We rent survey equipment to universities and site inspectors. We need a four-wheeled field robot with a sensor mast, for ground where people should not walk; units go out weekly, are knocked about and come back muddy.

1. Volume: 100 robots a year.
2. It passes a 700 mm gap, is at most 800 mm long and 900 mm high, and weighs at most 60 kg empty, so that two people can lift it into a van.
3. It carries 20 kg of the renter's equipment on a flat top.
4. It works on earth, gravel and wet grass. Standing loaded, it has at least 100 mm of clearance under the belly. All four wheels still bear when one stands 40 mm higher than the others.
5. It reaches 2 m/s on the level, climbs 20 degrees loaded, and turns on the spot, also on dry asphalt.
6. With its power off it holds itself on that slope, loaded. A stop button on the outside halts the drive while the computer keeps recording.
7. It does three hours of mixed work on a charge, and charges overnight with the battery in place.
8. Our two cameras (170 g and 155 g) ride at least 650 mm above the ground. They turn 75 degrees to each side, and tilt from 30 degrees down to 60 degrees up.
9. It carries our flat radiation detector upright near the front: 176 x 50 x 18 mm, 190 g, four holes on 166 x 40 mm.
10. It holds a 250 g sensor out beyond the right-hand wheels, and parks it within the robot's outline.
11. It stands light rain in use, and washing with brush and bucket between hires.
12. One person with hand tools changes a wheel or the battery in 15 minutes.

## Design

**What the ground asks of the drive**

I plan for 49 kg empty and 69 kg loaded, which is 677 N, or 169 N a wheel. A 20 degree slope pulls back with 677 x sin 20 = 232 N. Turning on the spot is harder. With a friction of 0.8 the tyres resist with about 0.8 x 677 N x 0.229 m = 124 N m. At half the track, 0.235 m, that takes 528 N of drive, or 15.5 N m at each wheel of 235 mm. For knocks I double the static loads.

**Moving and turning**

1. *Skid steering.* Steered wheels would scrub less, but add four steering joints for renters to bend. Skid steering needs only torque. The track (470 mm) is slightly longer than the wheelbase (458 mm), which helps the turn.

2. *A geared motor in each wheel.* Motors in the body would need chains or shafts out to moving wheels, through mud. A hub motor without a gear fails: 2.4 N m on four wheels gives 4 x 2.4 / 0.1175 = 82 N, against the slope's 232 N. One planetary stage of 13, 53 and 119 teeth has a fixed carrier and a ring that turns the wheel, so the ratio is 119 / 13 = 9.15. At 95 % efficiency a wheel gets 20.9 N m, above the 15.5 N m needed. The idle speed is 2230 / 9.15 = 244 rpm, or 3.0 m/s.

3. *A brake on the fast side of the gear.* A spring-applied brake of 1.5 N m on each rotor becomes 13.7 N m at the wheel. Four hold 467 N while all grip, twice the slope's pull.

4. *A still axle inside a turning drum.* The aluminium axle is a cup of 80 mm around the brake. It carries the wheel and leads the motor's heat into the arm. The drum's bearings sit 26 and 130 mm out from the arm and the tyre's middle at 83 mm, so the load falls between them.

**Keeping four wheels down**

5. *Four separate arms on sprung struts.* A rigid chassis would lift a wheel on the 40 mm step. A rocking axle avoids that, but passes knocks to the body unsprung. Each arm is 154 mm long, and its strut stops it 7.7 degrees down and 11.9 up: 18 mm of wheel travel down and 30 mm up. One wheel raised 40 mm twists each corner by 10 mm. The strut's 10 N/mm is 7.2 N/mm at the wheel, so the lightest wheel loses 72 N of its roughly 120 N and still bears.

6. *Arms of 12 mm aluminium 6061-T6.* Beside the pivot hub a skidding turn bends the arm with about 30 N m. Over 54 x 12² / 6 mm³ that is 23 MPa, with about 13 MPa of torsion, so a doubled load makes about 64 MPa together, against a yield of 240 MPa. All holes go through, so one arm fits every corner.

7. *One 20 mm stainless shaft for each pair of arms.* It runs right through the body, so two collars far apart hold each wheel's moment, and not one 3 mm side sheet. A hard turn puts about 47 N m on it at the collar: 47,000 / 781 mm³ = 60 MPa, against a yield of 190 MPa.

**A dry body that carries the load**

8. *A welded steel tub.* A bolted profile frame would be easier to alter, but every joint and panel would need sealing. The tub of 3 mm S235 is frame and lower shell in one, at the price of weight. The battery lies at its bottom, on a belly plate that comes out downward.

9. *A cover outside the load path.* The deck's load runs through two rails, a 4 mm lid, four steel pillars, the tray and spacers to the tub's rim. The HDPE cover closes the space and holds the control panel. Slots in the rim let it grow in the sun.

10. *Foam seals with fixed squeeze.* The 3 mm gaskets close to 2 mm against insert heads, spacers or pillars, so a heavy hand cannot crush them.

**Looking and reaching**

11. *A rigid mast of 20 x 20 slotted profile.* A folding mast would pack lower, but adds a hinge that works loose. With 205 mm of profile the depth camera sits about 760 mm above the ground. Two bus servos pan and tilt. The cameras need at most 0.33 kg x 9.81 x 0.04 m = 0.13 N m, against 0.8 N m rated.

12. *A two-axis probe at the right front.* Held level, its tip is 231 mm from the lift axis, which is 108 mm from the middle: 339 mm, while the tyres end at 305 mm. The 250 g sensor and the moving parts make about 0.75 N m, and the lift servo is rated 2.1. A four-point bearing keeps this moment off the swing servo.

**Power, stop and leads**

13. *Two supplies from one battery.* It holds 25.6 V x 15 Ah = 384 Wh. Each of its two 30 A outlets feeds one dual driver through its own relay. Four wheels at 250 W take 1000 / 25.6 = 39 A, or about 46 A with losses; the pack gives 60 A.

14. *A stop that leaves the computer on.* The button drops the relays of drivers and servos, and takes away the drivers' enable signal, so the brakes fall. The computer has its own supply.

15. *Motor leads through the axle.* They leave through a rubber bush, loop beside the arm and enter the tub through a split seal. Leads to the mast and probe pass the lid through split seals too.

**Making a hundred a year**

- Tub, lid, deck, panel and brackets: laser-cut, and bent where they need it. This asks for constant thickness and open bends, and needs no press tools.
- Drums, axles, housings and shafts: turned, with bearing seats reached from an open end.
- Gears: cut; sun and planets hardened, with shaft and bores ground.
- Cover: rotomoulded, with 4 mm walls and 16 mm outer radii, its openings routed.
- Rims: moulded in PA6-GF30, 400 a year from one mould with side slides.
- Rails, mast and posts: sawn profile, easily replaced.
- Bought: motors, brakes, bearings, struts, tyres, battery, drivers, computer, servos and sensors.

**Putting it together and opening it again**

1. Weld the tub, bore its collars in line, coat it and press in the nuts.
2. Fit shafts, drivers and cover.
3. Build each hub motor and its arm on the bench, then slide the arm on and hang the strut.
4. Fit the tray with computer and power board, then panel and lid.
5. Build the deck, screw it to the rails and add the head.
6. Lift in the battery from below and bolt on the wheels.

For service, four hexagon screws and three small ones free the lid. Lid and deck then lift 120 mm together on the slack of their leads.

**Check against the brief**

1. Volume: met; no process needs more than 100 sets a year.
2. Size and mass: met. 610 mm wide; 726 mm long with aerials, 736 mm with the front wheels fully up; about 800 mm high with the head tilted up; 49 kg planned. Grips for two lifters are missing and must be added.
3. 20 kg load: met at rest, not shown for knocks. The lid sees about 50 MPa at the rear pillars, and about 80 MPa if the load stands at one edge. Doubled, the latter is 160 MPa, just where 5052-H32 may yield, so the lid must be thicker or the pillars nearer the rails before release. The free area, about 220 x 210 mm, lies behind the mast, so the load sits toward the rear.
4. Ground: met. Clearance is 127 mm empty and about 118 mm loaded; it falls to 97 mm for a moment at full spring travel. The 40 mm step is met by calculation.
5. Speed, slope and turning: torque and speed are met. Grip on wet grass is to be tested, since the slope asks for a friction of tan 20 = 0.36. Rearing is to be tested too: I estimate that the loaded robot rears at 0.63 g. With the 20 kg as far back as it fits, the centre of mass lies about 162 mm ahead of the rear axle and 290 mm up, so it rears at 162 / 290 = 0.56 g. The drivers' ramp of 3 m/s² is safe on the level but would take 0.36 + 0.33 = 0.69 g on a 20 degree climb, so above 10 degrees the controller lowers it to 1 m/s², which takes 0.47 g.
6. Holding: met at the brakes' rated torque, where the tyres grip. The uphill wheels are light, but the two downhill brakes alone give 234 N against 232 N, and at a friction of 0.4 the 78 N on the uphill wheels adds 31 N. Each downhill brake thus needs 1.3 of its 1.5 N m; whether a worn one keeps that is to be asked of the maker. The stop button is met too: the drive halts and the computer stays on. It also cuts the servos, so the head and a lowered probe may sink; soft stops to catch them must be added. A sudden stop on the full slope has little margin against tipping and is to be tested. So the controller caps the speed at 0.5 m/s above 5 degrees and at 0.2 m/s above 10. With the 20 kg as far back as it fits and the rear downhill, the centre of mass must rise 18 mm on 10 degrees, and 4 mm on 20 degrees, before the robot goes over. A dead stop from 0.5 and 0.2 m/s lifts it 13 and 2 mm at most. On 20 degrees of dry ground the uphill wheels add about 40 N to the downhill brakes, which stops the robot from 0.2 m/s in about 40 mm. Before release both caps are to be tested for tipping and stopping distance, with the load in that place; the robot climbs and descends more slowly for them.
7. Three hours: to be tested. The battery allows 128 W on average, and the released brakes may take 40 W of that. Computer, sensors and lamps take 32 W more, which leaves 56 W for driving and servos; if that is too little, the battery must grow. Charging is met: 15 Ah at 5 A takes about three hours.
8. Cameras: met with bare cameras, 90 degrees each way, 45 down and 90 up; the tilt is to be checked again with their housings on.
9. Detector: met, on an upright frame at the front of the deck.
10. Probe: met, 34 mm past the tyres. Parked upright, its rod stands 117 mm from the middle, inside the outline. It must swing out before it lowers, or it hits the detector's frame.
11. Rain and washing: missed at the head, the probe, the scanner, the detector and any panel socket with a lead in it, since these are not sealed. Rubber caps close the power, USB and charging sockets when they are free, as their open mouths would lead water behind the panel; spare caps go out with each robot. The base of the binding posts is bedded in sealant. Before release the servos, the scanner and the panel's sockets must become splash-proof types, and the cameras and the detector need closed housings with windows that suit them. What this adds to the head and the probe has to be checked against their servos, and for room: tilted down, the depth camera already passes close to the tilt servo. The new parts and the body's seams are to be tested. The model has none of these changes yet: it still shows the unsealed servos, scanner and sockets, and the cameras and detector without closed housings.
12. Service: to be timed. A wheel has five screws, the battery plate six. A wheel also takes a jack, which must go out with the robot.

Other trade-offs: about half the mass hangs below the springs, so the ride is firm. One central screw holds the mast, so a hard twist by hand can turn it. This stays open: a pin or bracket between mast and deck must lock it.

design.py (build123d, millimetres) builds the pieces and their assembly, and ends with product, the parts list, where each made piece names the folder of its shop programs. Its other words: bodies: what moves as one, the first standing still; joins: how the copies of a body hold; joints: a tree, each at 0 in the pose drawn; holds_by: the pair that keeps a setting, or hand, or load; stops: copies that meet at the end of a range; loops: pins that close a linkage; couples: gears, screws, belts and cables; rolls: how it runs on the floor; order: each copy with the way it comes from, and how far; show: about six seconds of the product at work; along: threaded on before the wire is fixed; carries: the load of its use; yearly: how many are made in a year; spec: the ratings, loads, sizes and flows of such a product; drives: what moves each axis; tools: tool points with their payload; harnesses: wires and cables with their ends, holds and runs, cut to length. Part 1 of 4:

FILE: design.py
"""Skid-steered field robot: four sprung hub motors, a payload deck, a pan-and-tilt camera mast and a two-axis probe."""
import functools
import math

from build123d import *


# ---- Running gear (x right, y forward; the control panel is at the rear)
TRACK, WHEELBASE = 470, 458
TYRE_D, LUGS, LUG_ROOT = 235, 14, 86
TREAD = ((TYRE_D / 2, 0), (116, 25), (112, 49), (103, 66), (90, 70), (70, 66))  # radius, and distance from the middle
CARCASS = ((110.5, 0), (109, 25), (105, 48), (96, 63), (82, 67), (64, 54))
TYRE_INSIDE = ((106, 0), (104, 30), (99, 50), (90, 61), (80, 61), (64, 47))
LUG_PLAN = ((-12, -1), (-16, -6), (-12, -11), (6, -9), (75, 14), (75, 32), (8, 6))  # across the tread, round it
AXLE_Z = TYRE_D / 2
ARM_X, ARM_T, ARM_L, ARM_ANGLE = 152, 12, 154, 25  # outer face, thickness, length, slope
ARM_END_R, ARM_LUG_R, ARM_LUG = 27, 11, (-49, -12)
PIVOT_Y = WHEELBASE / 2 - ARM_L * math.cos(math.radians(ARM_ANGLE))
PIVOT_Z = AXLE_Z + ARM_L * math.sin(math.radians(ARM_ANGLE))
STRUT_X, STRUT_L, STRUT_ANGLE, STRUT_DROOP, STRUT_BUMP = 126, 148, 64, 16, 24
STRUT_D, STRUT_BODY, STRUT_ROD, STRUT_EYE, STRUT_EYE_T, STRUT_END = 18, 66, 8, 17, 10, 14
STRUT_FOOT = Vector(-WHEELBASE / 2, AXLE_Z) + Vector(ARM_LUG).rotate(Axis.Z, ARM_ANGLE)  # y and z, at the rear
STRUT_HEAD = STRUT_FOOT + Vector(STRUT_L, 0).rotate(Axis.Z, STRUT_ANGLE)
SWING = (-7.7, 11.9)

# ---- Turned pieces: the first z, then each diameter with the z at which it ends; outside first, then the bore.
# In the hub, z runs outward from the arm's outer face
# The axle is a cup round the brake, screwed to the stator's housing: it carries the wheel, and leads the motor's heat into the arm
AXLE = ((-11, (19.98, 0), (52, 4), (79.9, 20), (79.98, 31), (83, 41), (99.5, 48)), (11, (75, 48)))
STATOR_HOUSING = ((46, (74.96, 48), (99.5, 97)), (46, (19, 48), (22.02, 55), (82.6, 65), (85.05, 97)))
CARRIER = ((95, (85, 97), (99.5, 105)), (95, (28.02, 102.2), (24, 105)))
CAGE = ((105, (73, 124), (21, 125), (16.98, 135)), (105, (44, 118)))
DRUM = ((8, (118, 108)), (8, (100, 18.3), (95, 21), (99.98, 31), (102, 108)))
RING_GEAR = ((106.5, (101.96, 108), (118, 115), (101.96, 116.5)), (106.5, (93.3, 116.5)))
HUB_CAP = ((115, (118, 137), (39.95, 141)), (115, (102, 119), (76, 125), (34.99, 135.15), (29, 137.5)))
ROTOR_HUB = ((55, (12, 61), (54, 63), (50.96, 90), (18, 95), (15, 105)), (55, (8.5, 90), (8.7, 105)))  # its body grips the sun's shaft; the bore is relieved under the bearing
SUN = ((34, (7.98, 47), (8, 55), (8.4, 61), (8.54, 105), (12.48, 117.5)), None)  # cut on its shaft, which runs through the rotor into the brake
PLANET = ((106.1, (43.52, 116.9)), (106.1, (11.98, 116.9)))  # the bore is 12 N6, the seat in steel of a drawn cup HK 0810 to ISO 3245
# Bearings: bore, outside, width, first z. The ring that turns is pressed, the other slides home
DRUM_BEARING, CAP_BEARING, BRAKE_BEARING, ROTOR_BEARING = (80, 100, 10, 21), (17, 35, 10, 125.15), (8, 22, 7, 48), (15, 28, 7, 95)
NEEDLES, SEAL = (8, 12, 10, 106.5), (79.9, 100, 10, 8.3)
# Cones to DIN 3760 lead the seal's lip onto the axle and its rim into the drum: the step, then depth and length
SEAL_LEAD_INS = {AXLE[0][3]: (2.2, 5), DRUM[1][1]: (0.4, 1)}
MODULE, SUN_TEETH, PLANET_TEETH, SHIFT, BACKLASH = 0.8, 13, 53, 0.3, 0.07  # the sun's teeth are shifted outward, the others' inward
RING_TEETH = SUN_TEETH + 2 * PLANET_TEETH
RATIO = RING_TEETH / SUN_TEETH
PIN_D, PIN_Z, PIN_SEAT, PIN_EYE, THRUST_WASHER, PLANET_POCKET = 8, (98, 122), 7.97, 8.02, (21, 8.1, 1), 46
EYE_REAMED_Z, EYE_FLOOR_Z = PIN_Z[1] + 0.2, PIN_Z[1] + 0.7  # the cage's eyes are blind and keep the pins in
STATOR_D, STATOR_BORE, STATOR_Z, END_TURNS, AIR_GAP, MAGNET_BORE = 85, 63, (65, 88), 5.5, 0.6, 51
MOTOR_RATED, MOTOR_AMPS, MOTOR_RPM, DRIVER_PEAK_AMPS, GEAR_EFFICIENCY = 2.4, 21, 2230, 35, 0.95
WHEEL_TORQUE = MOTOR_RATED * RATIO * GEAR_EFFICIENCY
BRAKE_D, BRAKE_Z, BRAKE_DISC, BRAKE_HUB, BRAKE_SLEEVE = 56, (15, 46), (40.5, 39, 44), (14, 34, 44), 5.5
KEY_W, KEY_Z, KEY_FLOOR, KEYWAY_TOP = 2, (35, 43), 2.8, 5  # DIN 6885 A
LEAD_AT = (34, 0, STATOR_Z[0] - END_TURNS - 1.2)
LEAD_HOLE, CABLE_AT, CABLE_BUSH = 12, (32, 0), (10, 7.3)  # the cable passes the housing's wall, the brake, the axle's floor and the arm
# Bolt circles: diameter, count, first angle
AXLE_BOLTS, HUB_BOLTS, BRAKE_BOLTS, HOUSING_BOLTS, CAGE_BOLTS = (40, 6, 30), (43, 4, 45), (48, 3, 60), (91, 9, 20), (62, 3, 60)
DRUM_BOLTS, JACKING_HOLES, WHEEL_BOLTS = (110, 6, 0), (110, 2, 90), (86, 5, 0)
DRUM_TAP, HOUSING_TAP, JACKING_TAP, WHEEL_TAP, CAGE_SEAT_Z = 11, 10, 8, 8.5, 120
PLANET_PINS = (MODULE * (SUN_TEETH + PLANET_TEETH), 3, 0)
RIM_D, RIM_FLANGE_D, RIM_Z, RIM_WALL, RIM_BORE, RIM_DISC = 128, 136, (21, 145), 3, (123.3, 119.2), (137, 141)
RIM_PILOT, RIM_WINDOWS, RIM_WINDOW_D = 40.2, (80, 5, 36), 26
ARM_HUB = ((-12, (29.97, 0), (54, 8), (32, 30)), (-12, (23, 30)))
COLLAR = ((-2.5, (25.8, 0), (30, 26.3)), (-2.5, (20, 26.3)))  # welded in, then faced and bored in line
COLLAR_SET_Z = 18
SHAFT_HALF, SHAFT_TAP = 183.6, 18
SHAFT = ((-SHAFT_HALF, (19.96, SHAFT_HALF)), None)
STRUT_SLEEVE_L = 19.4
STRUT_SPACER = ((0, (16, 8.6), (10, STRUT_SLEEVE_L)), (0, (6.2, STRUT_SLEEVE_L)))  # clamped solid, the eye turns on it
STRUT_BAR_HALF, STRUT_BAR_SHOULDER, STRUT_BAR_TAP = STRUT_X + 5.4, STRUT_X - 5.4, 10
STRUT_BAR = ((-STRUT_BAR_HALF, (10, -STRUT_BAR_SHOULDER), (16, STRUT_BAR_SHOULDER), (10, STRUT_BAR_HALF)), None)  # welded through both sides of the tub

# ---- Tub and what it holds
TUB_HALF, TUB_Z, TUB_TOP, TUB_T = 112, 135, 235, 3
TUB_KNEE, TUB_RAMP, TUB_RIM = 110, 30, (248, 596)
TUB_SCREWS = [(x, y) for y in range(-290, 291, 116) for x in (-117, 117)] + [(0, -290), (0, 290)]
MOTOR_GROMMET, MOTOR_GROMMET_D = (146, 200), 25  # y and z in the tub's sides; the motor's plugs pass the hole
GASKET_T, GASKET_SQUEEZED, KEEL_GASKET_W = 3, 2, 17  # soft closed-cell foam; the inserts' heads and the belly's spacers set the squeeze
INSERT_D, INSERT_HEAD, BELLY_SPACER = 4, 6, 10
KEEL_Z = TUB_TOP + GASKET_SQUEEZED
BELLY, BELLY_OPENING = ((-108, 88), (105, 105)), ((-100, 79), (87, 87))  # y, and half widths; the battery comes out downward on this plate
BELLY_SCREWS = [(x, y) for y in (-90, -10, 70) for x in (-96.5, 96.5)]
BELLY_TOP = TUB_Z - GASKET_SQUEEZED
BATTERY, BATTERY_NICHE, BATTERY_SOCKET_Z, CRADLE_T, CRADLE_H = (168, 148, 93.5), (116, 26, 14), 24, 1.5, 14
PAD = (138, 58, 20)  # open-cell foam of 5 kPa: 40 N when squeezed
BATTERY_Z = BELLY_TOP + CRADLE_T
DRIVER, DRIVER_UP, DRIVER_HOLES = (70, 70, 27), 68, (56, 82)
TRAY_Y, TRAY_W, TRAY_T = (-262, 78), 216, 4
TRAY_SPACER, TRAY_SPACER_HOLE = (10, 7), 13  # the tray stands on the tub, clear of the cover
TRAY_TIES = [(80, -80), (78, 66), (-94, -125), (98, -125), (98, 20)]
TRAY_GROMMETS, TRAY_PASSAGE, POWER_LEAD_D = [(x, -120) for x in (-66, 40, -2)], (-34, -120), 8  # two battery leads and the rear supply; the thin leads
BRIDGE_Y, BRIDGE_W, BRIDGE_H, BRIDGE_HALF, BRIDGE_FOOT, BRIDGE_PITCH, BRIDGE_TIES = -208, 16, 54, 88, 19, 15, 10
PILLARS = [(x, y) for y in (-245, 60) for x in (-96, 96)]
PILLAR_AF, PILLAR_TAP = 14, 12  # their screws have hexagon heads: a spanner reaches them under the deck, and lid and deck lift off as one
COMPUTER, COMPUTER_Y, COMPUTER_HOLES = (116, 110, 46), -5, (130, 80)
IMU, IMU_AT, IMU_HOLES = (24, 30, 14), (-84, -70), (0, 40)
BOARD, BOARD_Y, BOARD_HOLES, BOARD_LIFT = (168, 110, 1.6), -207, (79, 98, 3, 2), 8
# Its sockets: use, kind, x and y of pin 1, angle, nets
BOARD_PLUGS = {"J1": ("Battery 1", "XT90", -66, 33, 90, ["GND", "VBAT1"]), "J2": ("Rear driver", "XT90", -15, 33, 90, ["GND", "VM1"]),
               "J11": ("Battery 2", "XT90", 14, 33, 90, ["GND", "VBAT2"]), "J3": ("Front driver", "XT90", 65, 33, 90, ["GND", "VM2"]),
               "J4": ("Controls", "Micro-Fit", 10, -43, 0, ["VKEY", "VSW", "+12V_LAMP", "GND", "SAFE", "ARMED", "HEAD", "GND", "VSW", "SAFE", "ARMED", "RUN"]),
               "J5": ("Outlets", "XH", -22, -45, 0, ["+12V_USER", "GND"] * 3), "J6": ("Computer", "VH", -78, -29, 0, ["+12V", "GND"]),
               "J7": ("Serial", "XH", -68, -45, 0, ["GND", "TXD", "RXD", "DTR"]), "J8": ("Head", "EH", 37, -45, 0, ["GND", "HEAD", "DATA"]),
               "J9": ("Probe", "EH", 54, -45, 0, ["GND", "SWING", "DATA", "GND", "LIFT", "DATA"]), "J10": ("Lamps", "EH", -44, -45, 0, ["+12V_LAMP", "LAMP_LOW"] * 2),
               "J12": ("Enable", "PH", 79, 22, 90, ["ENABLE1", "GND", "ENABLE2", "GND"])}

# ---- Cover: a faceted core, grown all round by COVER_R
COVER_R, COVER_WALL = 16, 4
COVER_HALF, COVER_TOP, COVER_REAR, COVER_FRONT = 191, 392, -333, 343
COVER_KEEL, COVER_WAIST, COVER_SHOULDER = 119, 310, 10
TAIL_HALF, TAIL_BEVEL = 147, 49
NOSE_Y, NOSE_DROP, NOSE_TAPER = 115, 17, 16
HATCH_W, HATCH_Y, KEEL_OPENING, OPENING_R = 264, (-272, 84), (174, 524), 14
TRAY_Z = TUB_TOP + TRAY_SPACER[1]

# ---- Control panel: x, and height above the floor
PANEL_T, PANEL_Z, PANEL_HALF, PANEL_R = 2, (255, 376), (119, 147), 9
PANEL_OPENING = ((272, 365), (104, 128))
PANEL_SCREWS = [(-134, 369), (0, 371), (134, 369), (-111, 266), (0, 265), (111, 266)]
AERIALS, JACKS, USB_PORTS = [(-114, 351), (114, 351)], [(-74, 354), (74, 354)], [(0, 302), (0, 286)]
STOP_AT, SELECTOR_AT, RESTART_AT, NETWORK_AT, INLET_AT, TERMINAL_AT = (0, 348), (45, 315), (76, 315), (-52, 325), (-54, 288), (62, 286)
JACK_EARS, USB_EARS, TERMINAL_EARS, TERMINAL_POSTS, INLET_HOLE, NETWORK_EARS = 22, 28, 38, 15, (30, 21), (27, 20)

# ---- Deck and what stands on it
PROFILE, PROFILE_R, SLOT_W, SLOT_LIP, SLOT_IN, SLOT_DEEP, PROFILE_CORE, PROFILE_TAP = 20, 2, 5.2, 1.8, 11, 6.5, 4.2, 14
LID_GASKET_W, PLATE_T = 11, 4
LID_Z = COVER_TOP + GASKET_SQUEEZED
RAIL_Z = LID_Z + PLATE_T
DECK_Z = RAIL_Z + PROFILE + PLATE_T
DECK_W, DECK_Y, LID_Y = 320, (-290, 100), (-302, 100)
RAIL_X = (DECK_W - PROFILE) / 2
DECK_SCREWS = [(x, y) for x in (-RAIL_X, RAIL_X) for y in (-248, 22)]
RAIL_SCREWS = [(x, y) for x in (-RAIL_X, RAIL_X) for y in (-225, 60)]
LID_SCREWS, RAIL_HEAD_HOLE = [(x, -296) for x in (-72, 0, 72)], 11
DECK_SLOT, DECK_SLOT_AT = (76, 22), (-58, -192)
SPARE_HOLES = [(-RAIL_X, y) for y in (-205, -180, -155)]
CABLE_HOLES, CABLE_HOLE_D = [(-22, -24), (0, 52), (104, -12)], 25
# Bores of the split seals in the lid: diameter and place
SEAL_BORES = {"Mast seal": [(16.6, (0, 0))], "Sensor seal": [(4.3, (-5, 3)), (3.2, (4, 4)), (3.2, (1, -5))], "Probe seal": [(5.6, (0, 0))]}
MAST_WASHER = (56, 5)  # spreads the mast's moment into the deck
SHORT_POSTS, SHORT_POST_L = [(-122, -163), (122, -163)], 42
MAST_Y, MAST_L = -62, 205
FRAME_POST_X, FRAME_POST_Y, FRAME_POST_L = 38, 20, 112
FRAME_Y, FRAME_W, FRAME_Z, FRAME_R, WINDOW_W, WINDOW_Z = 84, 222, (466, 620), 16, 168, (490, 528)
DETECTOR, DETECTOR_Z, DETECTOR_HOLES, DETECTOR_SEAMS = (176, 50, 18), 553, (166, 40), 157
SPARE_SCREWS, MAST_SEAT_Z = [(-96, 597), (96, 597)], DECK_Z + MAST_L - 16  # fixing points for further payload, on the frame and on the mast
STAY_T, STAY_W, STAY_OUT, STAY_Z, STAY_HOLES, STAY_FLANGE, STAY_SCREW = 3, 20, 18, (496, 537, 594, 619), (504, 521), 26, (29, 609)
NOSE_T, NOSE_PLATE_Y, NOSE_SCREWS = 3, (72, 195), [(-45, 79), (45, 79)]
LAMP_X, LAMP_Z, LAMP_D, SCANNER_Y, SCANNER_HOLES = 125, 421, 38, 165, [(-20, -20), (20, 20)]

# ---- Head and probe. Bus servos: width, length, depth, axis from the end, horn, its bolt circle and thread
SMALL_SERVO = dict(w=28.5, l=46.5, h=34, nose=11.25, horn=20.5, bolts=(16, 4, 45), m=2)
LARGE_SERVO = dict(w=33.5, l=58.5, h=44, nose=13.75, horn=26, bolts=(22, 4, 45), m=2.5)
HORN_H, SERVO_TAP = 2, 4
SIDE_HOLES_Y, SIDE_HOLES_Z, FACE_HOLES = (-4, -28), (-6, 6), [(-8, -39), (8, -39)]  # the large servo's holes are assumed
BRACKET_T, FORK_T = 2, 3
CAP_SOCKET, CAP_BLOCK, CAP_TAB, CAP_LEDGE = 4, (32, 28, 24), (52, 6, 68), (54, 33)
CAP_Z = DECK_Z + MAST_L - CAP_SOCKET
CAP_TAB_Y, HEAD_X = 12, 4
CRADLE_BACK, CRADLE_MID, KNOB_H, KNOB_D = 20, 22, 13, 32  # from the pan axis; servo's middle and knob above the cradle's underside
HEAD_Y = MAST_Y + CAP_TAB_Y + CAP_TAB[1] + CRADLE_BACK
HEAD_Z = CAP_Z + CAP_LEDGE[1]
HORN_Z = CRADLE_MID + SMALL_SERVO["h"] / 2 + HORN_H
PAN_PLATE, TILT_H, TILT_FORK, HEAD_PLATE_T = (50, 30, 3), 46, (25, 24), 3
FORK_HOLES = [(-9, 0), (9, 0)]
DEPTH_CAMERA, DEPTH_CAMERA_AT, DEPTH_CAMERA_HOLES = (176, 35, 25), (0, 36), [(-22, 0), (22, 0)]
DOWN_CAMERA, DOWN_CAMERA_AT, DOWN_CAMERA_HOLES, DOWN_CAMERA_PLUG = (44, 36, 26), (58, -8), [(-14, -10), (-14, 10)], (10, 0)
PROBE_AT, LIFT_H, LIFT_FORK = (108, 38), 22, (24, 28)
LINK_T, LINK_H, LINK_SIDE, LINK_Y, LINK_HOLES, LINK_FOOT_HOLES, ROD_Z, ROD_L = 3, 88, 18, 9, (66, 81), [(-3, -7), (12, -7)], 58, 146
# A four-point bearing takes the probe's moment off the swing servo, whose screws are tightened last; z from the deck
SWING_BEARING = (25, 41, 8, HORN_Z)
SWING_HOUSING = ((40, (64, 43), (47, 49)), (40, (36, 41), (40.94, 49)))  # the seat is 41 S7: it grips the outer ring when warm too
SWING_HUB = ((41, (24.98, 49), (29, 51)), (41, (8, 51)))
SWING_POSTS = [(s * x, y) for x, y in ((21, -18), (27, 6)) for s in (-1, 1)]

# Mouths of the standard sockets: width, height, depth
MOUTH = {"USB-A": (13, 5.8, 12), "USB-C": (9, 3.4, 6.5), "RJ45": (11.9, 8, 13), "SMA": (6.4, 6.4, 4), "XT90": (21, 8, 10), "MR60": (19.1, 8, 8),
         "JST EH 3": (10, 4.2, 4.5), **{f"JST PH {n}": (2 * n + 2.2, 4.9, 4.5) for n in (2, 3, 4, 9)}, "JST XH 4": (12.7, 6, 5), "JST VH 2": (8.3, 8.9, 7)}
X, Y, Z = Vector(1, 0, 0), Vector(0, 1, 0), Vector(0, 0, 1)
# Sockets of the bought units: kind, middle of the mouth, way out, way along the row
BATTERY_SOCKETS = {name: (kind, (x, BATTERY_NICHE[2] - BATTERY[1] / 2, BATTERY_SOCKET_Z), -Y, X) for name, kind, x in (("out 1", "XT90", -40), ("out 2", "XT90", 40), ("charge", "JST VH 2", 0))}
DRIVER_SOCKETS = {**{name: (kind, (x, y, DRIVER[2]), Z, X) for name, kind, x, y in
                     (("power", "XT90", -18, -24), ("can in", "JST PH 3", 5, -24), ("can out", "JST PH 3", 22, -24), ("enable", "JST PH 2", 5, -6))},
                  **{f"phases {s}": ("MR60", (s * DRIVER[0] / 2, 10, 17), s * X, Y) for s in (-1, 1)},
                  **{f"hall {s}": ("JST PH 9", (s * DRIVER[0] / 2, -15, 12), s * X, Y) for s in (-1, 1)}}
COMPUTER_SOCKETS = {**{name: (kind, (x, -COMPUTER[1] / 2, 32), -Y, X) for name, kind, x in
                       (("aerial 1", "SMA", -50), ("network", "RJ45", -30), ("panel 1", "USB-A", -6), ("panel 2", "USB-A", 18), ("aerial 2", "SMA", 50))},
                    **{name: ("USB-A", (x, COMPUTER[1] / 2, 30), Y, X) for name, x in (("depth", -42), ("down", -20), ("scanner", 8), ("detector", 34))},
                    "power": ("JST VH 2", (-COMPUTER[0] / 2, -20, 30), -X, Y), "serial": ("JST XH 4", (-COMPUTER[0] / 2, 2, 30), -X, Y),
                    "can": ("JST PH 3", (COMPUTER[0] / 2, 22, 34), X, Y), "imu": ("JST PH 4", (-COMPUTER[0] / 2, -5, 14), -X, Y)}
IMU_SOCKETS = {"data": ("JST PH 4", (0, IMU[1] / 2, 10), Y, X)}
SMALL_SERVO_SOCKETS = {s: ("JST EH 3", (s * SMALL_SERVO["w"] / 2, -16, 8), s * X, Y) for s in (-1, 1)}
LARGE_SERVO_SOCKETS = {1: ("JST EH 3", (-8, LARGE_SERVO["nose"] - LARGE_SERVO["l"], 0), -Y, Z)}
DEPTH_CAMERA_SOCKETS = {"usb": ("USB-C", (40, 0, 0), Z, X)}
DOWN_CAMERA_SOCKETS = {"usb": ("USB-C", (*DOWN_CAMERA_PLUG, 0), Z, Y)}
SCANNER_SOCKETS = {"usb": ("USB-C", (0, -25, 9), -Y, X)}
DETECTOR_SOCKETS = {"usb": ("USB-C", (-8, -DETECTOR[1] / 2, 10), -Y, X)}


# ---- Features that many pieces share; those that return nothing act on the part being built
def block(w, l, z0, z1, at=((0, 0),), r=0, mode=Mode.ADD, on=Plane.XY):
    with BuildSketch(on.offset(z0)) as plan:
        with Locations(*at):
            RectangleRounded(w, l, r) if r else Rectangle(w, l)
    extrude(plan.sketch, z1 - z0, dir=on.z_dir, mode=mode)


def disc(d, z0, z1, at=((0, 0),), mode=Mode.ADD, on=Plane.XY):
    with BuildSketch(on.offset(z0)) as plan:
        with Locations(*at):
            Circle(d / 2)
    extrude(plan.sketch, z1 - z0, dir=on.z_dir, mode=mode)


def hexagon(af, z0, z1, mode=Mode.ADD):
    with BuildSketch(Plane.XY.offset(z0)) as plan:
        RegularPolygon(af / 2, 6, major_radius=False)
    extrude(plan.sketch, z1 - z0, mode=mode)


def prism(corners, z0, z1, r=0, mode=Mode.ADD, on=Plane.XY):
    with BuildSketch(on.offset(z0)) as plan:
        Polygon(*corners, align=None)
        if r:
            fillet(plan.vertices(), r)
    extrude(plan.sketch, z1 - z0, dir=on.z_dir, mode=mode)


def holes(d, z0, z1, at=((0, 0),), on=Plane.XY):
    disc(d, z0, z1, at, Mode.SUBTRACT, on)


PITCH = {2: 0.4, 2.5: 0.45, 3: 0.5, 4: 0.7, 5: 0.8, 6: 1, 8: 1.25}


def tapped(m, z0, z1, at=((0, 0),)):
    """Blind threads from z0 to z1, drilled three pitches deeper."""
    holes(m, z0, z1, at)
    holes(round(m - PITCH[m] + 0.01, 1), z0, z1 + math.copysign(3 * PITCH[m], z1 - z0), at)


def mouths(sockets):
    for kind, at, out, row in sockets.values():
        w, h, depth = MOUTH[kind]
        block(w, h, -depth, 0, mode=Mode.SUBTRACT, on=Plane(at, row, out))


def circle_of(d, count, first):
    return [(d / 2 * math.cos(a), d / 2 * math.sin(a)) for a in (math.radians(first + k * 360 / count) for k in range(count))]


def grid(dx, dy, nx=2, ny=2, at=(0, 0)):
    return sorted({(at[0] + (i - (nx - 1) / 2) * dx, at[1] + (j - (ny - 1) / 2) * dy) for i in range(nx) for j in range(ny)})


def mirrored(half):
    """An outline from its right half."""
    return [*half, *((-x, y) for x, y in reversed(half))]


def trapezoid(z, half):
    return mirrored([(half[0], z[0]), (half[1], z[1])])


def stepped(steps, bore=False, blind=False):
    """Radius and z along a turned face, with a lead-in chamfer on every edge that stands out."""
    z, *rest = steps
    way, line = -1 if bore else 1, []
    for k, (d, end) in enumerate(rest):
        before = way * (d - rest[k - 1][0]) / 2 if k else 9
        after = way * (d - rest[k + 1][0]) / 2 if k + 1 < len(rest) else -1 if blind else 9
        a, b = (0.5 if drop >= 3 else min(max(drop, 0), 0.3) for drop in (before, after))
        a, length = SEAL_LEAD_INS.get((d, end), (a, max(a, 0.3)))
        line += [(d / 2 - way * a, z), (d / 2, z + length)] if a else [(d / 2, z)]
        line += [(d / 2, end - max(b, 0.3)), (d / 2 - way * b, end)] if b else [(d / 2, end)]
        z = end
    return list(dict.fromkeys((round(r, 4), round(z, 4)) for r, z in line))


def revolved(corners, mode=Mode.ADD):
    with BuildSketch(Plane.XZ) as section:
        Polygon(*corners, align=None)
    revolve(section.sketch.faces(), Axis.Z, mode=mode)


def turned(outside, bore):
    line = stepped(outside)
    blind = not bore or bore[-1][1] < outside[-1][1]
    inner = stepped(bore, True, blind) if bore else [(0, outside[0])]
    if blind:
        inner += [(0, bore[-1][1])] * bool(bore) + [(0, outside[-1][1])] if bore else [(0, outside[-1][1])]
    revolved(line + inner[::-1])


def folded(path, t, z0, z1, on):
    """A strip of thickness t to the left of path, bent with an inside radius of t."""
    points = [Vector(p) for p in path]
    ways = [(b - a).normalized() for a, b in zip(points, points[1:])]
    pairs = list(zip([ways[0], *ways], [*ways, ways[-1]]))
    other = [p + Z.cross(a + b) * (t / (1 + a.dot(b))) for p, (a, b) in zip(points, pairs)]
    with BuildSketch(on.offset(z0)) as section:
        Polygon(*points, *other[::-1], align=None)
        for p, q, (a, b) in list(zip(points, other, pairs))[1:-1]:
            for corner, r in zip((p, q), (2 * t, t) if a.cross(b).Z > 0 else (t, 2 * t)):
                fillet(section.vertices().sort_by_distance(corner)[0], r)
    extrude(section.sketch, z1 - z0, dir=on.z_dir)


def gear_outline(teeth, tip, root, thin, shift):
    """Involute teeth of 20 degrees, the first on +x; tip, root and shift in modules, each tooth thinner by thin on the pitch circle."""
    pitch_r, slope = MODULE * teeth / 2, math.radians(20)
    base_r, root_r, tip_r = pitch_r * math.cos(slope), pitch_r + (shift - root) * MODULE, pitch_r + (shift + tip) * MODULE
    involute = lambda r: math.tan(a := math.acos(min(base_r / r, 1))) - a
    half = lambda r: (MODULE * (math.pi / 2 + 2 * shift * math.tan(slope)) - thin) / (2 * pitch_r) + involute(pitch_r) - involute(r)
    spot = lambda k, side, r: (r * math.cos(a := 2 * math.pi * k / teeth + side * half(r)), r * math.sin(a))
    radii = (root_r, (max(root_r, base_r) + tip_r) / 2, tip_r)
    tooth = lambda k: (Edge.make_three_point_arc(*(spot(k, -1, r) for r in radii)), Edge.make_line(spot(k, -1, tip_r), spot(k, 1, tip_r)),
                       Edge.make_three_point_arc(*(spot(k, 1, r) for r in radii[::-1])), Edge.make_line(spot(k, 1, root_r), spot(k + 1, -1, root_r)))
    return Face(Wire([edge for k in range(teeth) for edge in tooth(k)]))


# ---- Hub motor
def make_axle():
    outside, (floor, (bore, end)) = AXLE
    with BuildPart() as axle:
        turned(outside, None)
        revolved([(0, floor), (bore / 2, floor), *stepped(AXLE[1], True)[2:], (0, end)], Mode.SUBTRACT)
        holes(5, 0, floor, circle_of(*AXLE_BOLTS))
        holes(CABLE_BUSH[0], 0, floor, [CABLE_AT])
        holes(3.4, floor, end, circle_of(*HOUSING_BOLTS))
    return axle.part


def make_drum():
    end = DRUM[0][-1][1]
    with BuildPart() as drum:
        turned(*DRUM)
        tapped(4, end, end - DRUM_TAP, circle_of(*DRUM_BOLTS))
    return drum.part


CAP_SEAT_Z, CAP_NOTCH = 129, 8.5  # notches that sink the drum screws' heads under the rim


def make_hub_cap():
    first, (d, face), _ = HUB_CAP[0]
    with BuildPart() as cap:
        turned(*HUB_CAP)
        holes(4.5, first, face, circle_of(*DRUM_BOLTS))
        holes(4, first, face, circle_of(*JACKING_HOLES))  # two of the drum screws push the cap off through these threads
        holes(4.5, first + JACKING_TAP, face, circle_of(*JACKING_HOLES))
        tapped(5, face, face - WHEEL_TAP, circle_of(*WHEEL_BOLTS))
        with BuildSketch(Plane.XY.offset(CAP_SEAT_Z)):
            with PolarLocations(DRUM_BOLTS[0] / 2 + 5, DRUM_BOLTS[1]):
                SlotCenterToCenter(10, CAP_NOTCH)
        extrude(amount=10, mode=Mode.SUBTRACT)
    return cap.part


@functools.cache
def ring_gaps():
    return gear_outline(RING_TEETH, 1.25, 1, -BACKLASH, -SHIFT)


def make_ring_gear():
    first, last = RING_GEAR[1][0], RING_GEAR[1][-1][1]
    with BuildPart() as ring:
        turned(*RING_GEAR)
        extrude(Pos(0, 0, first) * ring_gaps(), last - first, dir=Z, mode=Mode.SUBTRACT)
        holes(4.2, first, last, circle_of(*DRUM_BOLTS))
    return ring.part


def make_stator_housing():
    (first, (_, face), (_, end)), wall = STATOR_HOUSING[0], STATOR_HOUSING[1][2][1]
    with BuildPart() as housing:
        turned(*STATOR_HOUSING)
        holes(LEAD_HOLE, first, wall, [LEAD_AT[:2]])
        holes(3, first, wall, circle_of(*BRAKE_BOLTS))
        tapped(3, face, face + HOUSING_TAP, circle_of(*HOUSING_BOLTS))
        tapped(3, end, end - HOUSING_TAP, circle_of(*HOUSING_BOLTS))
    return housing.part


def make_carrier():
    first, _, (_, face) = CARRIER[0]
    with BuildPart() as carrier:
        turned(*CARRIER)
        holes(PIN_SEAT, PIN_Z[0], face, circle_of(*PLANET_PINS))
        holes(PIN_D - 0.3, PIN_Z[0] - 1, face, circle_of(*PLANET_PINS))
        holes(4, first, face, circle_of(*CAGE_BOLTS))
        with Locations(*((x, y, face) for x, y in circle_of(*HOUSING_BOLTS))):
            CounterSinkHole(3.4 / 2, 6.72 / 2, counter_sink_angle=90)
    return carrier.part


def make_planet_cage():
    """Holds the outer ends of the planets' pins, and carries the cap's bearing."""
    (first, (_, roof)), face = CAGE[1], CAGE[0][1][1]
    with BuildPart() as cage:
        turned(*CAGE)
        holes(PLANET_POCKET, first, roof, circle_of(*PLANET_PINS))
        holes(PIN_EYE, roof, EYE_REAMED_Z, circle_of(*PLANET_PINS))
        holes(PIN_D - 0.3, roof, EYE_FLOOR_Z, circle_of(*PLANET_PINS))
        holes(4.5, first, face, circle_of(*CAGE_BOLTS))
        holes(8, CAGE_SEAT_Z, face, circle_of(*CAGE_BOLTS))
    return cage.part


def make_rotor_hub():
    with BuildPart() as hub:
        turned(*ROTOR_HUB)
    return hub.part


def teeth_cut(teeth, shift, z0, z1):
    with BuildSketch(Plane.XY.offset(z0)) as gaps:
        Circle(MODULE * (teeth / 2 + 3))
        add(gear_outline(teeth, 1.1, 1.25, BACKLASH, shift), mode=Mode.SUBTRACT)
    extrude(gaps.sketch, z1 - z0, dir=Z, mode=Mode.SUBTRACT)


def make_sun_gear():
    *_, (_, neck), (_, end) = SUN[0]
    with BuildPart() as sun:
        turned(*SUN)
        teeth_cut(SUN_TEETH, SHIFT, neck, end)
        add(make_key(), mode=Mode.SUBTRACT)
    return sun.part


def make_planet_gear():
    first, (_, end) = PLANET[0]
    with BuildPart() as planet:
        turned(*PLANET)
        teeth_cut(PLANET_TEETH, -SHIFT, first, end)
    return planet.part


def make_ring(d, bore, z0, z1, edge=0.3):
    with BuildPart() as ring:
        disc(d, z0, z1)
        holes(bore, z0, z1)
        if edge:
            chamfer(ring.edges().filter_by(GeomType.CIRCLE), edge)
    return ring.part


def make_windings():
    with BuildPart() as windings:
        for z0, z1 in ((STATOR_Z[0] - END_TURNS, STATOR_Z[0]), (STATOR_Z[1], STATOR_Z[1] + END_TURNS)):
            add(make_ring(STATOR_D - 4.4, STATOR_BORE + 2.6, z0, z1, 1))
    return windings.part


def make_shaft_seal():
    lip, r, w, z = SEAL[0] / 2, SEAL[1] / 2, *SEAL[2:]
    with BuildPart() as seal:  # DIN 3760 A 80 x 100 x 10
        revolved([(lip + 1, z), (r, z), (r, z + w - 0.5), (r - 0.5, z + w), (r - 2, z + w), (r - 2, z + 2), (lip + 3, z + 2), (lip + 3, z + w - 1), (lip, z + w - 1), (lip, z + w - 3)])
    return seal.part


def make_key():
    with BuildPart() as key:
        with BuildSketch(Plane.YZ.offset(KEY_FLOOR)):
            with Locations((0, sum(KEY_Z) / 2)):
                SlotOverall(KEY_Z[1] - KEY_Z[0], KEY_W, rotation=90)
        extrude(amount=KEY_W)
    return key.part


def make_planet_pin():
    with BuildPart() as pin:
        disc(PIN_D, *PIN_Z)
        chamfer(pin.edges().filter_by(GeomType.CIRCLE), 0.5)
    return pin.part


def make_brake():
    gap = (BRAKE_DISC[1] - 0.1, BRAKE_DISC[2] + 0.1)
    with BuildPart() as brake:  # coil body with springs and armature, three sleeves and the friction flange; drawn released
        disc(BRAKE_D, *BRAKE_Z)
        chamfer(brake.edges().filter_by(GeomType.CIRCLE), 0.5)
        holes(BRAKE_D, *gap)
        disc(BRAKE_SLEEVE, *gap, circle_of(*BRAKE_BOLTS))
        holes(BRAKE_HUB[0] + 1, *BRAKE_Z)
        holes(3.2, *BRAKE_Z, circle_of(*BRAKE_BOLTS))
    return brake.part


def make_brake_disc():
    with BuildPart() as rotor:
        disc(*BRAKE_DISC)
        disc(*BRAKE_HUB)
        holes(8, *BRAKE_Z)
        block(KEYWAY_TOP, KEY_W, *BRAKE_Z, [(KEYWAY_TOP / 2, 0)], mode=Mode.SUBTRACT)
    return rotor.part


def make_cable_bush():
    d, bore = CABLE_BUSH
    with BuildPart() as bush:
        turned((-ARM_T - 2, (d + 4, -ARM_T), (d, AXLE[1][0])), (-ARM_T - 2, (bore, AXLE[1][0])))
    return bush.part


# ---- Wheel
def make_rim():
    (z0, z1), seat, flange, mouth, floor = RIM_Z, RIM_D / 2, RIM_FLANGE_D / 2, RIM_BORE[0] / 2, RIM_BORE[1] / 2
    with BuildPart() as rim:
        revolved([(mouth, z0), (flange, z0), (flange, z0 + RIM_WALL - 0.2), (seat, z0 + RIM_WALL), (seat, z1 - RIM_WALL), (flange, z1 - RIM_WALL + 0.2), (flange, z1),
                  (floor + 1, z1), (floor, RIM_DISC[1]), (RIM_PILOT / 2, RIM_DISC[1]), (RIM_PILOT / 2 + 0.1, RIM_DISC[0]), (floor, RIM_DISC[0])])
        fillet(rim.edges().filter_by(GeomType.CIRCLE).filter_by(lambda edge: abs(edge.radius - floor) < 0.01), 0.9)
        for d, spots in ((RIM_WINDOW_D, RIM_WINDOWS), (5.5, WHEEL_BOLTS)):
            with Locations(*((x, y, sum(RIM_DISC) / 2) for x, y in circle_of(*spots))):
                Cone(d / 2 + 0.1, d / 2, RIM_DISC[1] - RIM_DISC[0], mode=Mode.SUBTRACT)
    return rim.part


def tyre_section(half, smooth=True):
    points = [(r, -z) for r, z in half[:0:-1]] + list(half)
    with BuildSketch(Plane.XZ) as section:
        with BuildLine():
            Spline(*points) if smooth else Polyline(*points)
            Line(points[0], points[-1])
        make_face()
    return section.sketch.faces()


def make_tyre_insert():
    with BuildPart() as insert:
        revolve(tyre_section(TYRE_INSIDE, smooth=False), Axis.Z)
    return insert.part


def make_tyre():
    with BuildPart() as tyre:
        for k in range(2 * LUGS):
            prism([((-1) ** k * across, along) for across, along in LUG_PLAN], LUG_ROOT, TYRE_D / 2 + 5, on=Plane((0, 0, 0), Z, -X.rotate(Axis.Z, k * 180 / LUGS)))
        revolve(tyre_section(TREAD), Axis.Z, mode=Mode.INTERSECT)
        revolve(tyre_section(CARCASS), Axis.Z)
        add(make_tyre_insert(), mode=Mode.SUBTRACT)
    return tyre.part


# ---- Suspension
def arm_outline():
    lug = Vector(ARM_LUG)
    spread = math.degrees(math.acos((ARM_END_R - ARM_LUG_R) / lug.length))
    a, b = (lug.normalized().rotate(Axis.Z, turn) for turn in (-spread, spread))
    with BuildSketch() as outline:
        SlotCenterPoint((ARM_L / 2, 0), (ARM_L, 0), 2 * ARM_END_R)
        Polygon(a * ARM_END_R, lug + a * ARM_LUG_R, lug + b * ARM_LUG_R, b * ARM_END_R, align=None)
        with Locations(lug):
            Circle(ARM_LUG_R)
    return outline.sketch


ARM_BORES = ((20, (0, 0)), (30, (ARM_L, 0)))
ARM_SCREW_HOLES = circle_of(*AXLE_BOLTS) + [(ARM_L + x, y) for x, y in circle_of(*HUB_BOLTS)]


def make_swing_arm():
    faces = (-ARM_T / 2, ARM_T / 2)
    with BuildPart() as arm:
        extrude(arm_outline(), ARM_T / 2, both=True)
        for d, at in ARM_BORES:
            holes(d, *faces, [at])
        holes(5.5, *faces, ARM_SCREW_HOLES)
        holes(CABLE_BUSH[0], *faces, [CABLE_AT])
        holes(6, *faces, [ARM_LUG])
    return arm.part


def make_arm_hub():
    with BuildPart() as hub:
        turned(*ARM_HUB)
        holes(5, 0, ARM_HUB[0][2][1], circle_of(*HUB_BOLTS))
    return hub.part


def make_shaft_collar():
    with BuildPart() as collar:
        turned(*COLLAR)
        holes(5, 0, 20, [(0, COLLAR_SET_Z)], Plane.YZ)
    return collar.part


def make_pivot_shaft():
    with BuildPart() as shaft:
        turned(*SHAFT)
        for s in (-1, 1):
            tapped(8, s * SHAFT_HALF, s * (SHAFT_HALF - SHAFT_TAP))
    return shaft.part


def make_strut_bar():
    with BuildPart() as bar:
        turned(*STRUT_BAR)
        for s in (-1, 1):
            tapped(6, s * STRUT_BAR_HALF, s * (STRUT_BAR_HALF - STRUT_BAR_TAP))
    return bar.part


def make_strut_spacer():
    with BuildPart() as spacer:
        turned(*STRUT_SPACER)
    return spacer.part


def make_pivot_bush():
    with BuildPart() as bush:
        revolved([(10, 1.05), (10.45, 1.5), (15, 1.5), (15, 0), (11.5, 0), (11.5, -13.8), (10.8, -15), (10, -15)])
        fillet(bush.edges().group_by(Axis.Z)[-1].sort_by(SortBy.RADIUS)[-1], 0.3)
    return bush.part


def strut_eye(way):
    disc(STRUT_EYE, -STRUT_EYE_T / 2, STRUT_EYE_T / 2, on=Plane.YZ)
    block(STRUT_EYE_T, 12, 0, way * STRUT_END)
    holes(10.1, -STRUT_EYE_T, STRUT_EYE_T, on=Plane.YZ)


PISTON_Z, PISTON_H = STRUT_END + 4 + STRUT_BUMP, 6


def make_strut_tube():
    with BuildPart() as tube:
        disc(STRUT_D, STRUT_END, STRUT_END + STRUT_BODY)
        fillet(tube.edges().filter_by(GeomType.CIRCLE), 1)
        strut_eye(1)
        holes(STRUT_D - 3, PISTON_Z - STRUT_BUMP, PISTON_Z + PISTON_H + STRUT_DROOP)
        holes(STRUT_ROD + 0.1, PISTON_Z, STRUT_L)
    return tube.part


def make_strut_rod():
    with BuildPart() as rod:
        strut_eye(-1)
        disc(STRUT_ROD, PISTON_Z - STRUT_L, -STRUT_END)
        disc(STRUT_D - 3.1, PISTON_Z - STRUT_L, PISTON_Z - STRUT_L + PISTON_H)
    return rod.part


# ---- Body
def ramp_plane(sy):
    """The inner face of the tub's rear or front ramp, under its motor driver."""
    up = Vector(0, sy * math.cos(math.radians(TUB_RAMP)), math.sin(math.radians(TUB_RAMP)))
    normal = (sy * X).cross(up)
    return Plane(Vector(0, sy * TUB_KNEE, TUB_Z) + up * DRIVER_UP + normal * TUB_T, sy * X, normal)


TUB_END_Z = TUB_TOP - TUB_T * (1 + math.cos(math.radians(TUB_RAMP)))
TUB_END = TUB_KNEE + (TUB_END_Z - TUB_Z) / math.tan(math.radians(TUB_RAMP))
TUB_LINE = [(-TUB_END, TUB_END_Z), (-TUB_KNEE, TUB_Z), (TUB_KNEE, TUB_Z), (TUB_END, TUB_END_Z)]


def make_tub():
    """Floor and ramps; the sides and the rim are welded to them all round."""
    with BuildPart() as tub:
        folded(TUB_LINE, TUB_T, TUB_T - TUB_HALF, TUB_HALF - TUB_T, Plane.YZ)
        prism(trapezoid(*BELLY_OPENING), TUB_Z, TUB_Z + TUB_T, 3, Mode.SUBTRACT)
        holes(6.4, TUB_Z, TUB_Z + TUB_T, BELLY_SCREWS)
        for s in (-1, 1):
            holes(3.4, -TUB_T, 0, grid(*DRIVER_HOLES), ramp_plane(s))
    return tub.part


def make_tub_side():
    tip = TUB_END - TUB_T * math.sin(math.radians(TUB_RAMP))
    with BuildPart() as side:
        prism([*TUB_LINE, (tip, TUB_TOP - TUB_T), (-tip, TUB_TOP - TUB_T)], 0, TUB_T)
        for d, (y, z) in ((COLLAR[0][1][0] + 0.2, (PIVOT_Y, PIVOT_Z)), (STRUT_BAR[0][2][0] + 0.2, (STRUT_HEAD.X, STRUT_HEAD.Y)), (MOTOR_GROMMET_D, MOTOR_GROMMET)):
            holes(d, 0, TUB_T, [(-y, z), (y, z)])
    return side.part


def make_tub_rim():
    with BuildPart() as rim:
        block(*TUB_RIM, 0, TUB_T, r=6)
        block(*KEEL_OPENING, 0, TUB_T, r=OPENING_R, mode=Mode.SUBTRACT)
        holes(6.4, 0, TUB_T, PILLARS)
        with BuildSketch():  # slots let the cover grow when warm
            with Locations(*TUB_SCREWS):
                SlotOverall(7, 3.6, rotation=90)
        extrude(amount=TUB_T, mode=Mode.SUBTRACT)
    return rim.part


def make_keel_gasket():
    with BuildPart() as gasket:
        block(*TUB_RIM, 0, GASKET_T, r=6)
        block(*(size - 2 * KEEL_GASKET_W for size in TUB_RIM), 0, GASKET_T, r=6, mode=Mode.SUBTRACT)
        holes(INSERT_HEAD, 0, GASKET_T, TUB_SCREWS)
    return gasket.part


def make_belly_plate():
    with BuildPart() as plate:
        prism(trapezoid(*BELLY), -TUB_T, 0, 8)
        holes(5.8, -TUB_T, 0, BELLY_SCREWS)
    return plate.part


def make_belly_gasket():
    with BuildPart() as gasket:
        prism(trapezoid(*BELLY), 0, GASKET_T, 8)
        prism(trapezoid(*BELLY_OPENING), 0, GASKET_T, 3, Mode.SUBTRACT)
        holes(BELLY_SPACER, 0, GASKET_T, BELLY_SCREWS)
    return gasket.part


def make_battery_cradle():
    w, l = BATTERY[0] / 2 + 0.3 + CRADLE_T, BATTERY[1] / 2 + 0.3 + CRADLE_T
    with BuildPart() as cradle:
        for half, other, plane in ((w, l, Plane.XZ), (l, w, Plane.YZ)):
            folded([(-half, CRADLE_H), (-half, 0), (half, 0), (half, CRADLE_H)], CRADLE_T, 20 - other, other - 20, plane)
        holes(8, 0, CRADLE_T, grid(100, 80))  # plug welds
    return cradle.part


@functools.cache
def cover_body(grow):
    side, top, bottom, rear = COVER_HALF - COVER_R, COVER_TOP - COVER_R, KEEL_Z + COVER_R, COVER_REAR + COVER_R
    with BuildPart() as body:
        prism(mirrored([(COVER_KEEL, bottom), (side, COVER_WAIST), (side, top - COVER_SHOULDER), (side - COVER_SHOULDER, top)]), -rear, COVER_R - COVER_FRONT, on=Plane.XZ)
        split(bisect_by=Plane((0, NOSE_Y, top), z_dir=Z.rotate(Axis.X, -NOSE_DROP)), keep=Keep.BOTTOM)
        for s in (-1, 1):
            edge = Vector(s * (TAIL_HALF - COVER_KEEL), 0, top - bottom)
            split(bisect_by=Plane((s * TAIL_HALF, rear, top), z_dir=X.rotate(Axis.Z, s * TAIL_BEVEL).cross(edge)), keep=Keep.BOTTOM)
            split(bisect_by=Plane((s * side, NOSE_Y - 2 * COVER_SHOULDER, top), z_dir=(s * X).rotate(Axis.Z, s * NOSE_TAPER)), keep=Keep.BOTTOM)
        offset(amount=grow, kind=Kind.ARC)
    return body.part


def make_cover():
    top, keel, tail = (COVER_TOP - 2 * COVER_WALL, COVER_TOP), (KEEL_Z, KEEL_Z + 2 * COVER_WALL), (-COVER_REAR - 2 * COVER_WALL, -COVER_REAR)
    with BuildPart() as cover:
        add(cover_body(COVER_R))
        add(cover_body(COVER_R - COVER_WALL), mode=Mode.SUBTRACT)
        prism(trapezoid(HATCH_Y, (HATCH_W / 2,) * 2), *top, OPENING_R, Mode.SUBTRACT)
        block(*KEEL_OPENING, *keel, r=OPENING_R, mode=Mode.SUBTRACT)
        prism(trapezoid(*PANEL_OPENING), *tail, OPENING_R, Mode.SUBTRACT, Plane.XZ)
        holes(INSERT_D, *top, LID_SCREWS)
        holes(RAIL_HEAD_HOLE, *top, RAIL_SCREWS)
        holes(INSERT_D, *keel, TUB_SCREWS)
        holes(TRAY_SPACER_HOLE, *keel, PILLARS)
        holes(INSERT_D, *tail, PANEL_SCREWS, Plane.XZ)
    return cover.part


BOARD_POSTS, BRIDGE_SCREWS = grid(*BOARD_HOLES, at=(0, BOARD_Y)), grid(2 * (BRIDGE_HALF + 12), 0, at=(0, BRIDGE_Y))
COMPUTER_SCREWS, IMU_SCREWS = grid(*COMPUTER_HOLES, at=(0, COMPUTER_Y)), grid(*IMU_HOLES, at=IMU_AT)


def make_tray():
    with BuildPart() as tray:
        prism(trapezoid(TRAY_Y, (TRAY_W / 2,) * 2), 0, TRAY_T, 8)
        holes(6, 0, TRAY_T, PILLARS)
        holes(4.5, 0, TRAY_T, [p for at in TRAY_TIES for p in grid(9, 0, at=at)])
        holes(CABLE_HOLE_D, 0, TRAY_T, [*TRAY_GROMMETS, TRAY_PASSAGE])
        holes(4, 0, TRAY_T, COMPUTER_SCREWS + BRIDGE_SCREWS)
        holes(3, 0, TRAY_T, BOARD_POSTS + IMU_SCREWS)
    return tray.part


def make_loom_bridge():
    with BuildPart() as bridge:
        folded(mirrored([(BRIDGE_HALF + BRIDGE_FOOT, 0), (BRIDGE_HALF, 0), (BRIDGE_HALF, BRIDGE_H)])[::-1], BRACKET_T, -BRIDGE_W / 2, BRIDGE_W / 2, Plane.XZ)
        block(8, 5, BRIDGE_H, BRIDGE_H + BRACKET_T, grid(BRIDGE_PITCH, 0, BRIDGE_TIES + 1), 1.5, Mode.SUBTRACT)
        holes(4.5, 0, BRACKET_T, [(x, 0) for x, _ in BRIDGE_SCREWS])
    return bridge.part


PILLAR_SHIM = 1  # chosen at assembly to suit the moulded cover's height
PILLAR_L = LID_Z - PILLAR_SHIM - TRAY_Z - TRAY_T
PILLAR_FOOT, PILLAR_RELIEF = (-17, (5, 0)), (3.8, -10.3, -8.8)


def make_pillar():
    d, z0, z1 = PILLAR_RELIEF
    with BuildPart() as pillar:
        revolved([(0, PILLAR_FOOT[0]), *stepped(PILLAR_FOOT, blind=True), (0, 0)])
        revolved([(d / 2, z0), (3, z0), (3, z1), (d / 2, z1)], Mode.SUBTRACT)
        hexagon(PILLAR_AF, 0, PILLAR_L)
        tapped(5, PILLAR_L, PILLAR_L - PILLAR_TAP)
    return pillar.part


def make_lid_gasket():
    with BuildPart() as gasket:
        prism(trapezoid(LID_Y, (DECK_W / 2,) * 2), 0, GASKET_T, 10)
        prism(trapezoid((LID_Y[0] + LID_GASKET_W, LID_Y[1] - LID_GASKET_W), (DECK_W / 2 - LID_GASKET_W,) * 2), 0, GASKET_T, 4, Mode.SUBTRACT)
        block(PROFILE - 1, PROFILE, 0, GASKET_T, RAIL_SCREWS, 3)  # pads that seal the cover's holes for the rail screws' heads
        holes(RAIL_HEAD_HOLE, 0, GASKET_T, RAIL_SCREWS)
        holes(INSERT_HEAD, 0, GASKET_T, LID_SCREWS)
    return gasket.part


def make_lid():
    with BuildPart() as lid:
        prism(trapezoid(LID_Y, (DECK_W / 2,) * 2), 0, PLATE_T, 10)
        holes(5.5, 0, PLATE_T, PILLARS + RAIL_SCREWS)
        holes(3.6, 0, PLATE_T, LID_SCREWS)
        holes(4, 0, PLATE_T, NOSE_SCREWS)
        holes(CABLE_HOLE_D, 0, PLATE_T, CABLE_HOLES)
    return lid.part


FRAME_POSTS = grid(2 * FRAME_POST_X, 0, at=(0, FRAME_POST_Y))
UPRIGHTS = [(0, MAST_Y), *SHORT_POSTS, *FRAME_POSTS]
CRADLE_HOLES = [(0, 15), (0, 27)]
PROBE_SCREWS, SWING_SCREWS = ([(PROBE_AT[0] + x, PROBE_AT[1] + y) for x, y in at] for at in (CRADLE_HOLES, SWING_POSTS))


def make_deck():
    with BuildPart() as deck:
        prism(trapezoid(DECK_Y, (DECK_W / 2,) * 2), -PLATE_T, 0, 3)
        block(*DECK_SLOT, -PLATE_T, 0, [DECK_SLOT_AT], 4, Mode.SUBTRACT)
        holes(5.5, -PLATE_T, 0, DECK_SCREWS + UPRIGHTS + SPARE_HOLES)
        holes(4.5, -PLATE_T, 0, PROBE_SCREWS)
        holes(3.4, -PLATE_T, 0, SWING_SCREWS)
        holes(CABLE_HOLE_D, -PLATE_T, 0, CABLE_HOLES)
    return deck.part


def make_power_board():
    with BuildPart() as board:
        block(*BOARD[:2], 0, BOARD[2])
        holes(3.2, 0, BOARD[2], grid(*BOARD_HOLES))
    return board.part


def make_unit(size, sockets, feet=None, hole=4.5):
    """A bought box with its sockets, on a base plate if it has feet."""
    with BuildPart() as unit:
        block(*size[:2], 0, size[2], r=4)
        fillet(unit.edges().group_by(Axis.Z)[-1], 1.5)
        if feet:
            block(max(feet[0] + 10, size[0]), max(feet[1] + 10, size[1]), 0, 3, r=4)
            holes(hole, 0, 3, grid(*feet))
        else:
            fillet(unit.edges().group_by(Axis.Z)[0], 2)
        mouths(sockets)
    return unit.part


def make_battery():
    with BuildPart() as battery:  # its plugs lie in a niche, so that they pass the belly's opening
        add(make_unit(BATTERY, BATTERY_SOCKETS))
        block(*BATTERY_NICHE[:2], BATTERY[1] / 2 - BATTERY_NICHE[2], BATTERY[1] / 2, [(0, BATTERY_SOCKET_Z)], 4, Mode.SUBTRACT, Plane.XZ)
    return battery.part


def make_battery_pad():
    with BuildPart() as pad:
        block(*PAD[:2], 0, PAD[2], r=6)
    return pad.part


# ---- Control panel and its fittings: z points out of the panel's face
JACK_SCREWS = [p for at in JACKS for p in grid(JACK_EARS, 0, at=at)]
USB_SCREWS = [p for at in USB_PORTS for p in grid(USB_EARS, 0, at=at)]

TERMINAL_SCREWS, NETWORK_SCREWS = grid(TERMINAL_EARS, 0, at=TERMINAL_AT), grid(*NETWORK_EARS, at=NETWORK_AT)


def make_control_panel():
    faces = (-PANEL_T, 0)
    with BuildPart() as panel:
        prism(trapezoid(PANEL_Z, PANEL_HALF), *faces, PANEL_R)
        holes(3.4, *faces, PANEL_SCREWS + JACK_SCREWS + USB_SCREWS + TERMINAL_SCREWS + NETWORK_SCREWS)
        holes(22.3, *faces, [STOP_AT, NETWORK_AT])  # IEC 60947-5-1 mounting hole
        holes(19.2, *faces, [SELECTOR_AT, RESTART_AT])
        holes(10.2, *faces, AERIALS)
        holes(8.4, *faces, JACKS + grid(TERMINAL_POSTS, 0, at=TERMINAL_AT))
        block(15, 7.5, *faces, USB_PORTS, 1, Mode.SUBTRACT)
        block(*INLET_HOLE, *faces, [INLET_AT], 1, Mode.SUBTRACT)
    return panel.part


def make_panel_gasket():
    with BuildPart() as gasket:
        prism(trapezoid(PANEL_Z, PANEL_HALF), 0, GASKET_T, PANEL_R)
        prism(trapezoid(*PANEL_OPENING), 0, GASKET_T, OPENING_R, Mode.SUBTRACT)
        holes(INSERT_HEAD, 0, GASKET_T, PANEL_SCREWS)
    return gasket.part


def make_aerial():
    with BuildPart() as aerial:
        revolved([(0, 0), (15, 0), (15, 8), (13, 14), (9.5, 42), (0, 42)])
        fillet(aerial.edges().group_by(Axis.Z)[-1], 7)
        disc(10, -12, 0)
        holes(6.4, -12, -8)
    return aerial.part


def make_switch_body(d, bezel, rise, depth, bore):
    with BuildPart() as body:
        block(bezel, bezel, 0, rise, r=6)
        chamfer(body.edges().group_by(Axis.Z)[-1], 0.8)
        disc(d, -depth, 0)
        holes(bore, 0, rise)
    return body.part


def make_stop_body():
    with BuildPart() as body:
        block(25, 25, 2, 12, r=4)
        disc(22, -13, 2)
        holes(16.2, -3, 12)
    return body.part


def make_stop_plate():
    with BuildPart() as plate:
        block(30, 32, 0, 2, r=4)
        holes(22.2, 0, 2)
    return plate.part


def make_stop_head():
    with BuildPart() as head:
        disc(28, 18, 31)
        fillet(head.edges().group_by(Axis.Z)[-1], 5)
        disc(16, 2, 18)
    return head.part


def make_stop_contacts():
    with BuildPart() as contacts:
        block(29, 29, -19, -13, r=2)
        block(38, 10, -47, -19, grid(0, 11))
    return contacts.part


def make_lens(d, rise, grip=0):
    with BuildPart() as lens:
        disc(d, 0, rise)
        fillet(lens.edges().group_by(Axis.Z)[-1], 1)
        if grip:
            block(4.5, d - 1, rise - 1, rise + grip, r=2)
    return lens.part


def make_eared_socket(ears, w, depth, nose, mouth):
    """A socket that is screwed to the panel from behind."""
    with BuildPart() as socket:
        block(ears + 8, 10, -PANEL_T - 6, -PANEL_T, r=4)
        block(w, 11, -depth, -PANEL_T, r=1.5)
        holes(3, -PANEL_T - 6, -PANEL_T, grid(ears, 0))
        if nose:
            disc(nose, -PANEL_T, 3)
            holes(5.6, -7, 3)  # 5.5 x 2.1 barrel plug
            disc(2, -7, 1)
        else:
            mouths({0: (mouth, (0, 0, -PANEL_T), Z, X)})
    return socket.part


def make_network_socket():
    with BuildPart() as socket:
        block(36, 28, 0, 3, r=4)
        disc(25, 3, 12)  # sealing cap
        fillet(socket.edges().group_by(Axis.Z)[-1], 2)
        block(8, 8, 3, 9, [(16, 0)], 2)
        with Locations((-25, -9, 1.5)):
            Torus(10, 1)  # the cap's tether
        disc(22, -24, 0)
        holes(3.4, 0, 3, grid(*NETWORK_EARS))
        mouths({0: ("RJ45", (0, 0, -24), -Z, X)})
    return socket.part


def make_charge_inlet():
    w, h = INLET_HOLE[0] - 0.2, INLET_HOLE[1] - 0.2
    with BuildPart() as inlet:
        block(36, 26, 0, 2.5, r=1.5)
        block(w, h, -22, 0, r=1)
        prism(mirrored([(w / 2, -9), (w / 2 + 0.6, -PANEL_T)]), -4, 4, on=Plane.XZ)  # barbs
        block(1.2, 10, -14, 0, grid(w - 3.6, 0), mode=Mode.SUBTRACT)
        block(7.4, 16, -22, 2.5, grid(8, 0), mode=Mode.SUBTRACT)
    return inlet.part


def make_inlet_pole():
    with BuildPart() as pole:
        block(7.4, 16, -22, 1)
        block(5.5, 7, -8, 1, mode=Mode.SUBTRACT)
    return pole.part


def make_jack_cap():
    with BuildPart() as cap:
        disc(13, 0, 6)
        fillet(cap.edges().group_by(Axis.Z)[-1], 1)
        holes(8, 0, 3)  # grips the jack's nose
    return cap.part


def make_usb_cap():
    with BuildPart() as cap:
        block(20, 12, 0, 3, r=3)
        block(*MOUTH["USB-A"][:2], -PANEL_T - 8, 0)
    return cap.part


def make_inlet_cap():
    with BuildPart() as cap:
        block(40, 30, 0, 5, r=3.5)
        block(36, 26, 0, 2.5, r=1.5, mode=Mode.SUBTRACT)
        block(5.5, 7, -7, 3, grid(8, 0))  # stubs that grip in the poles
    return cap.part
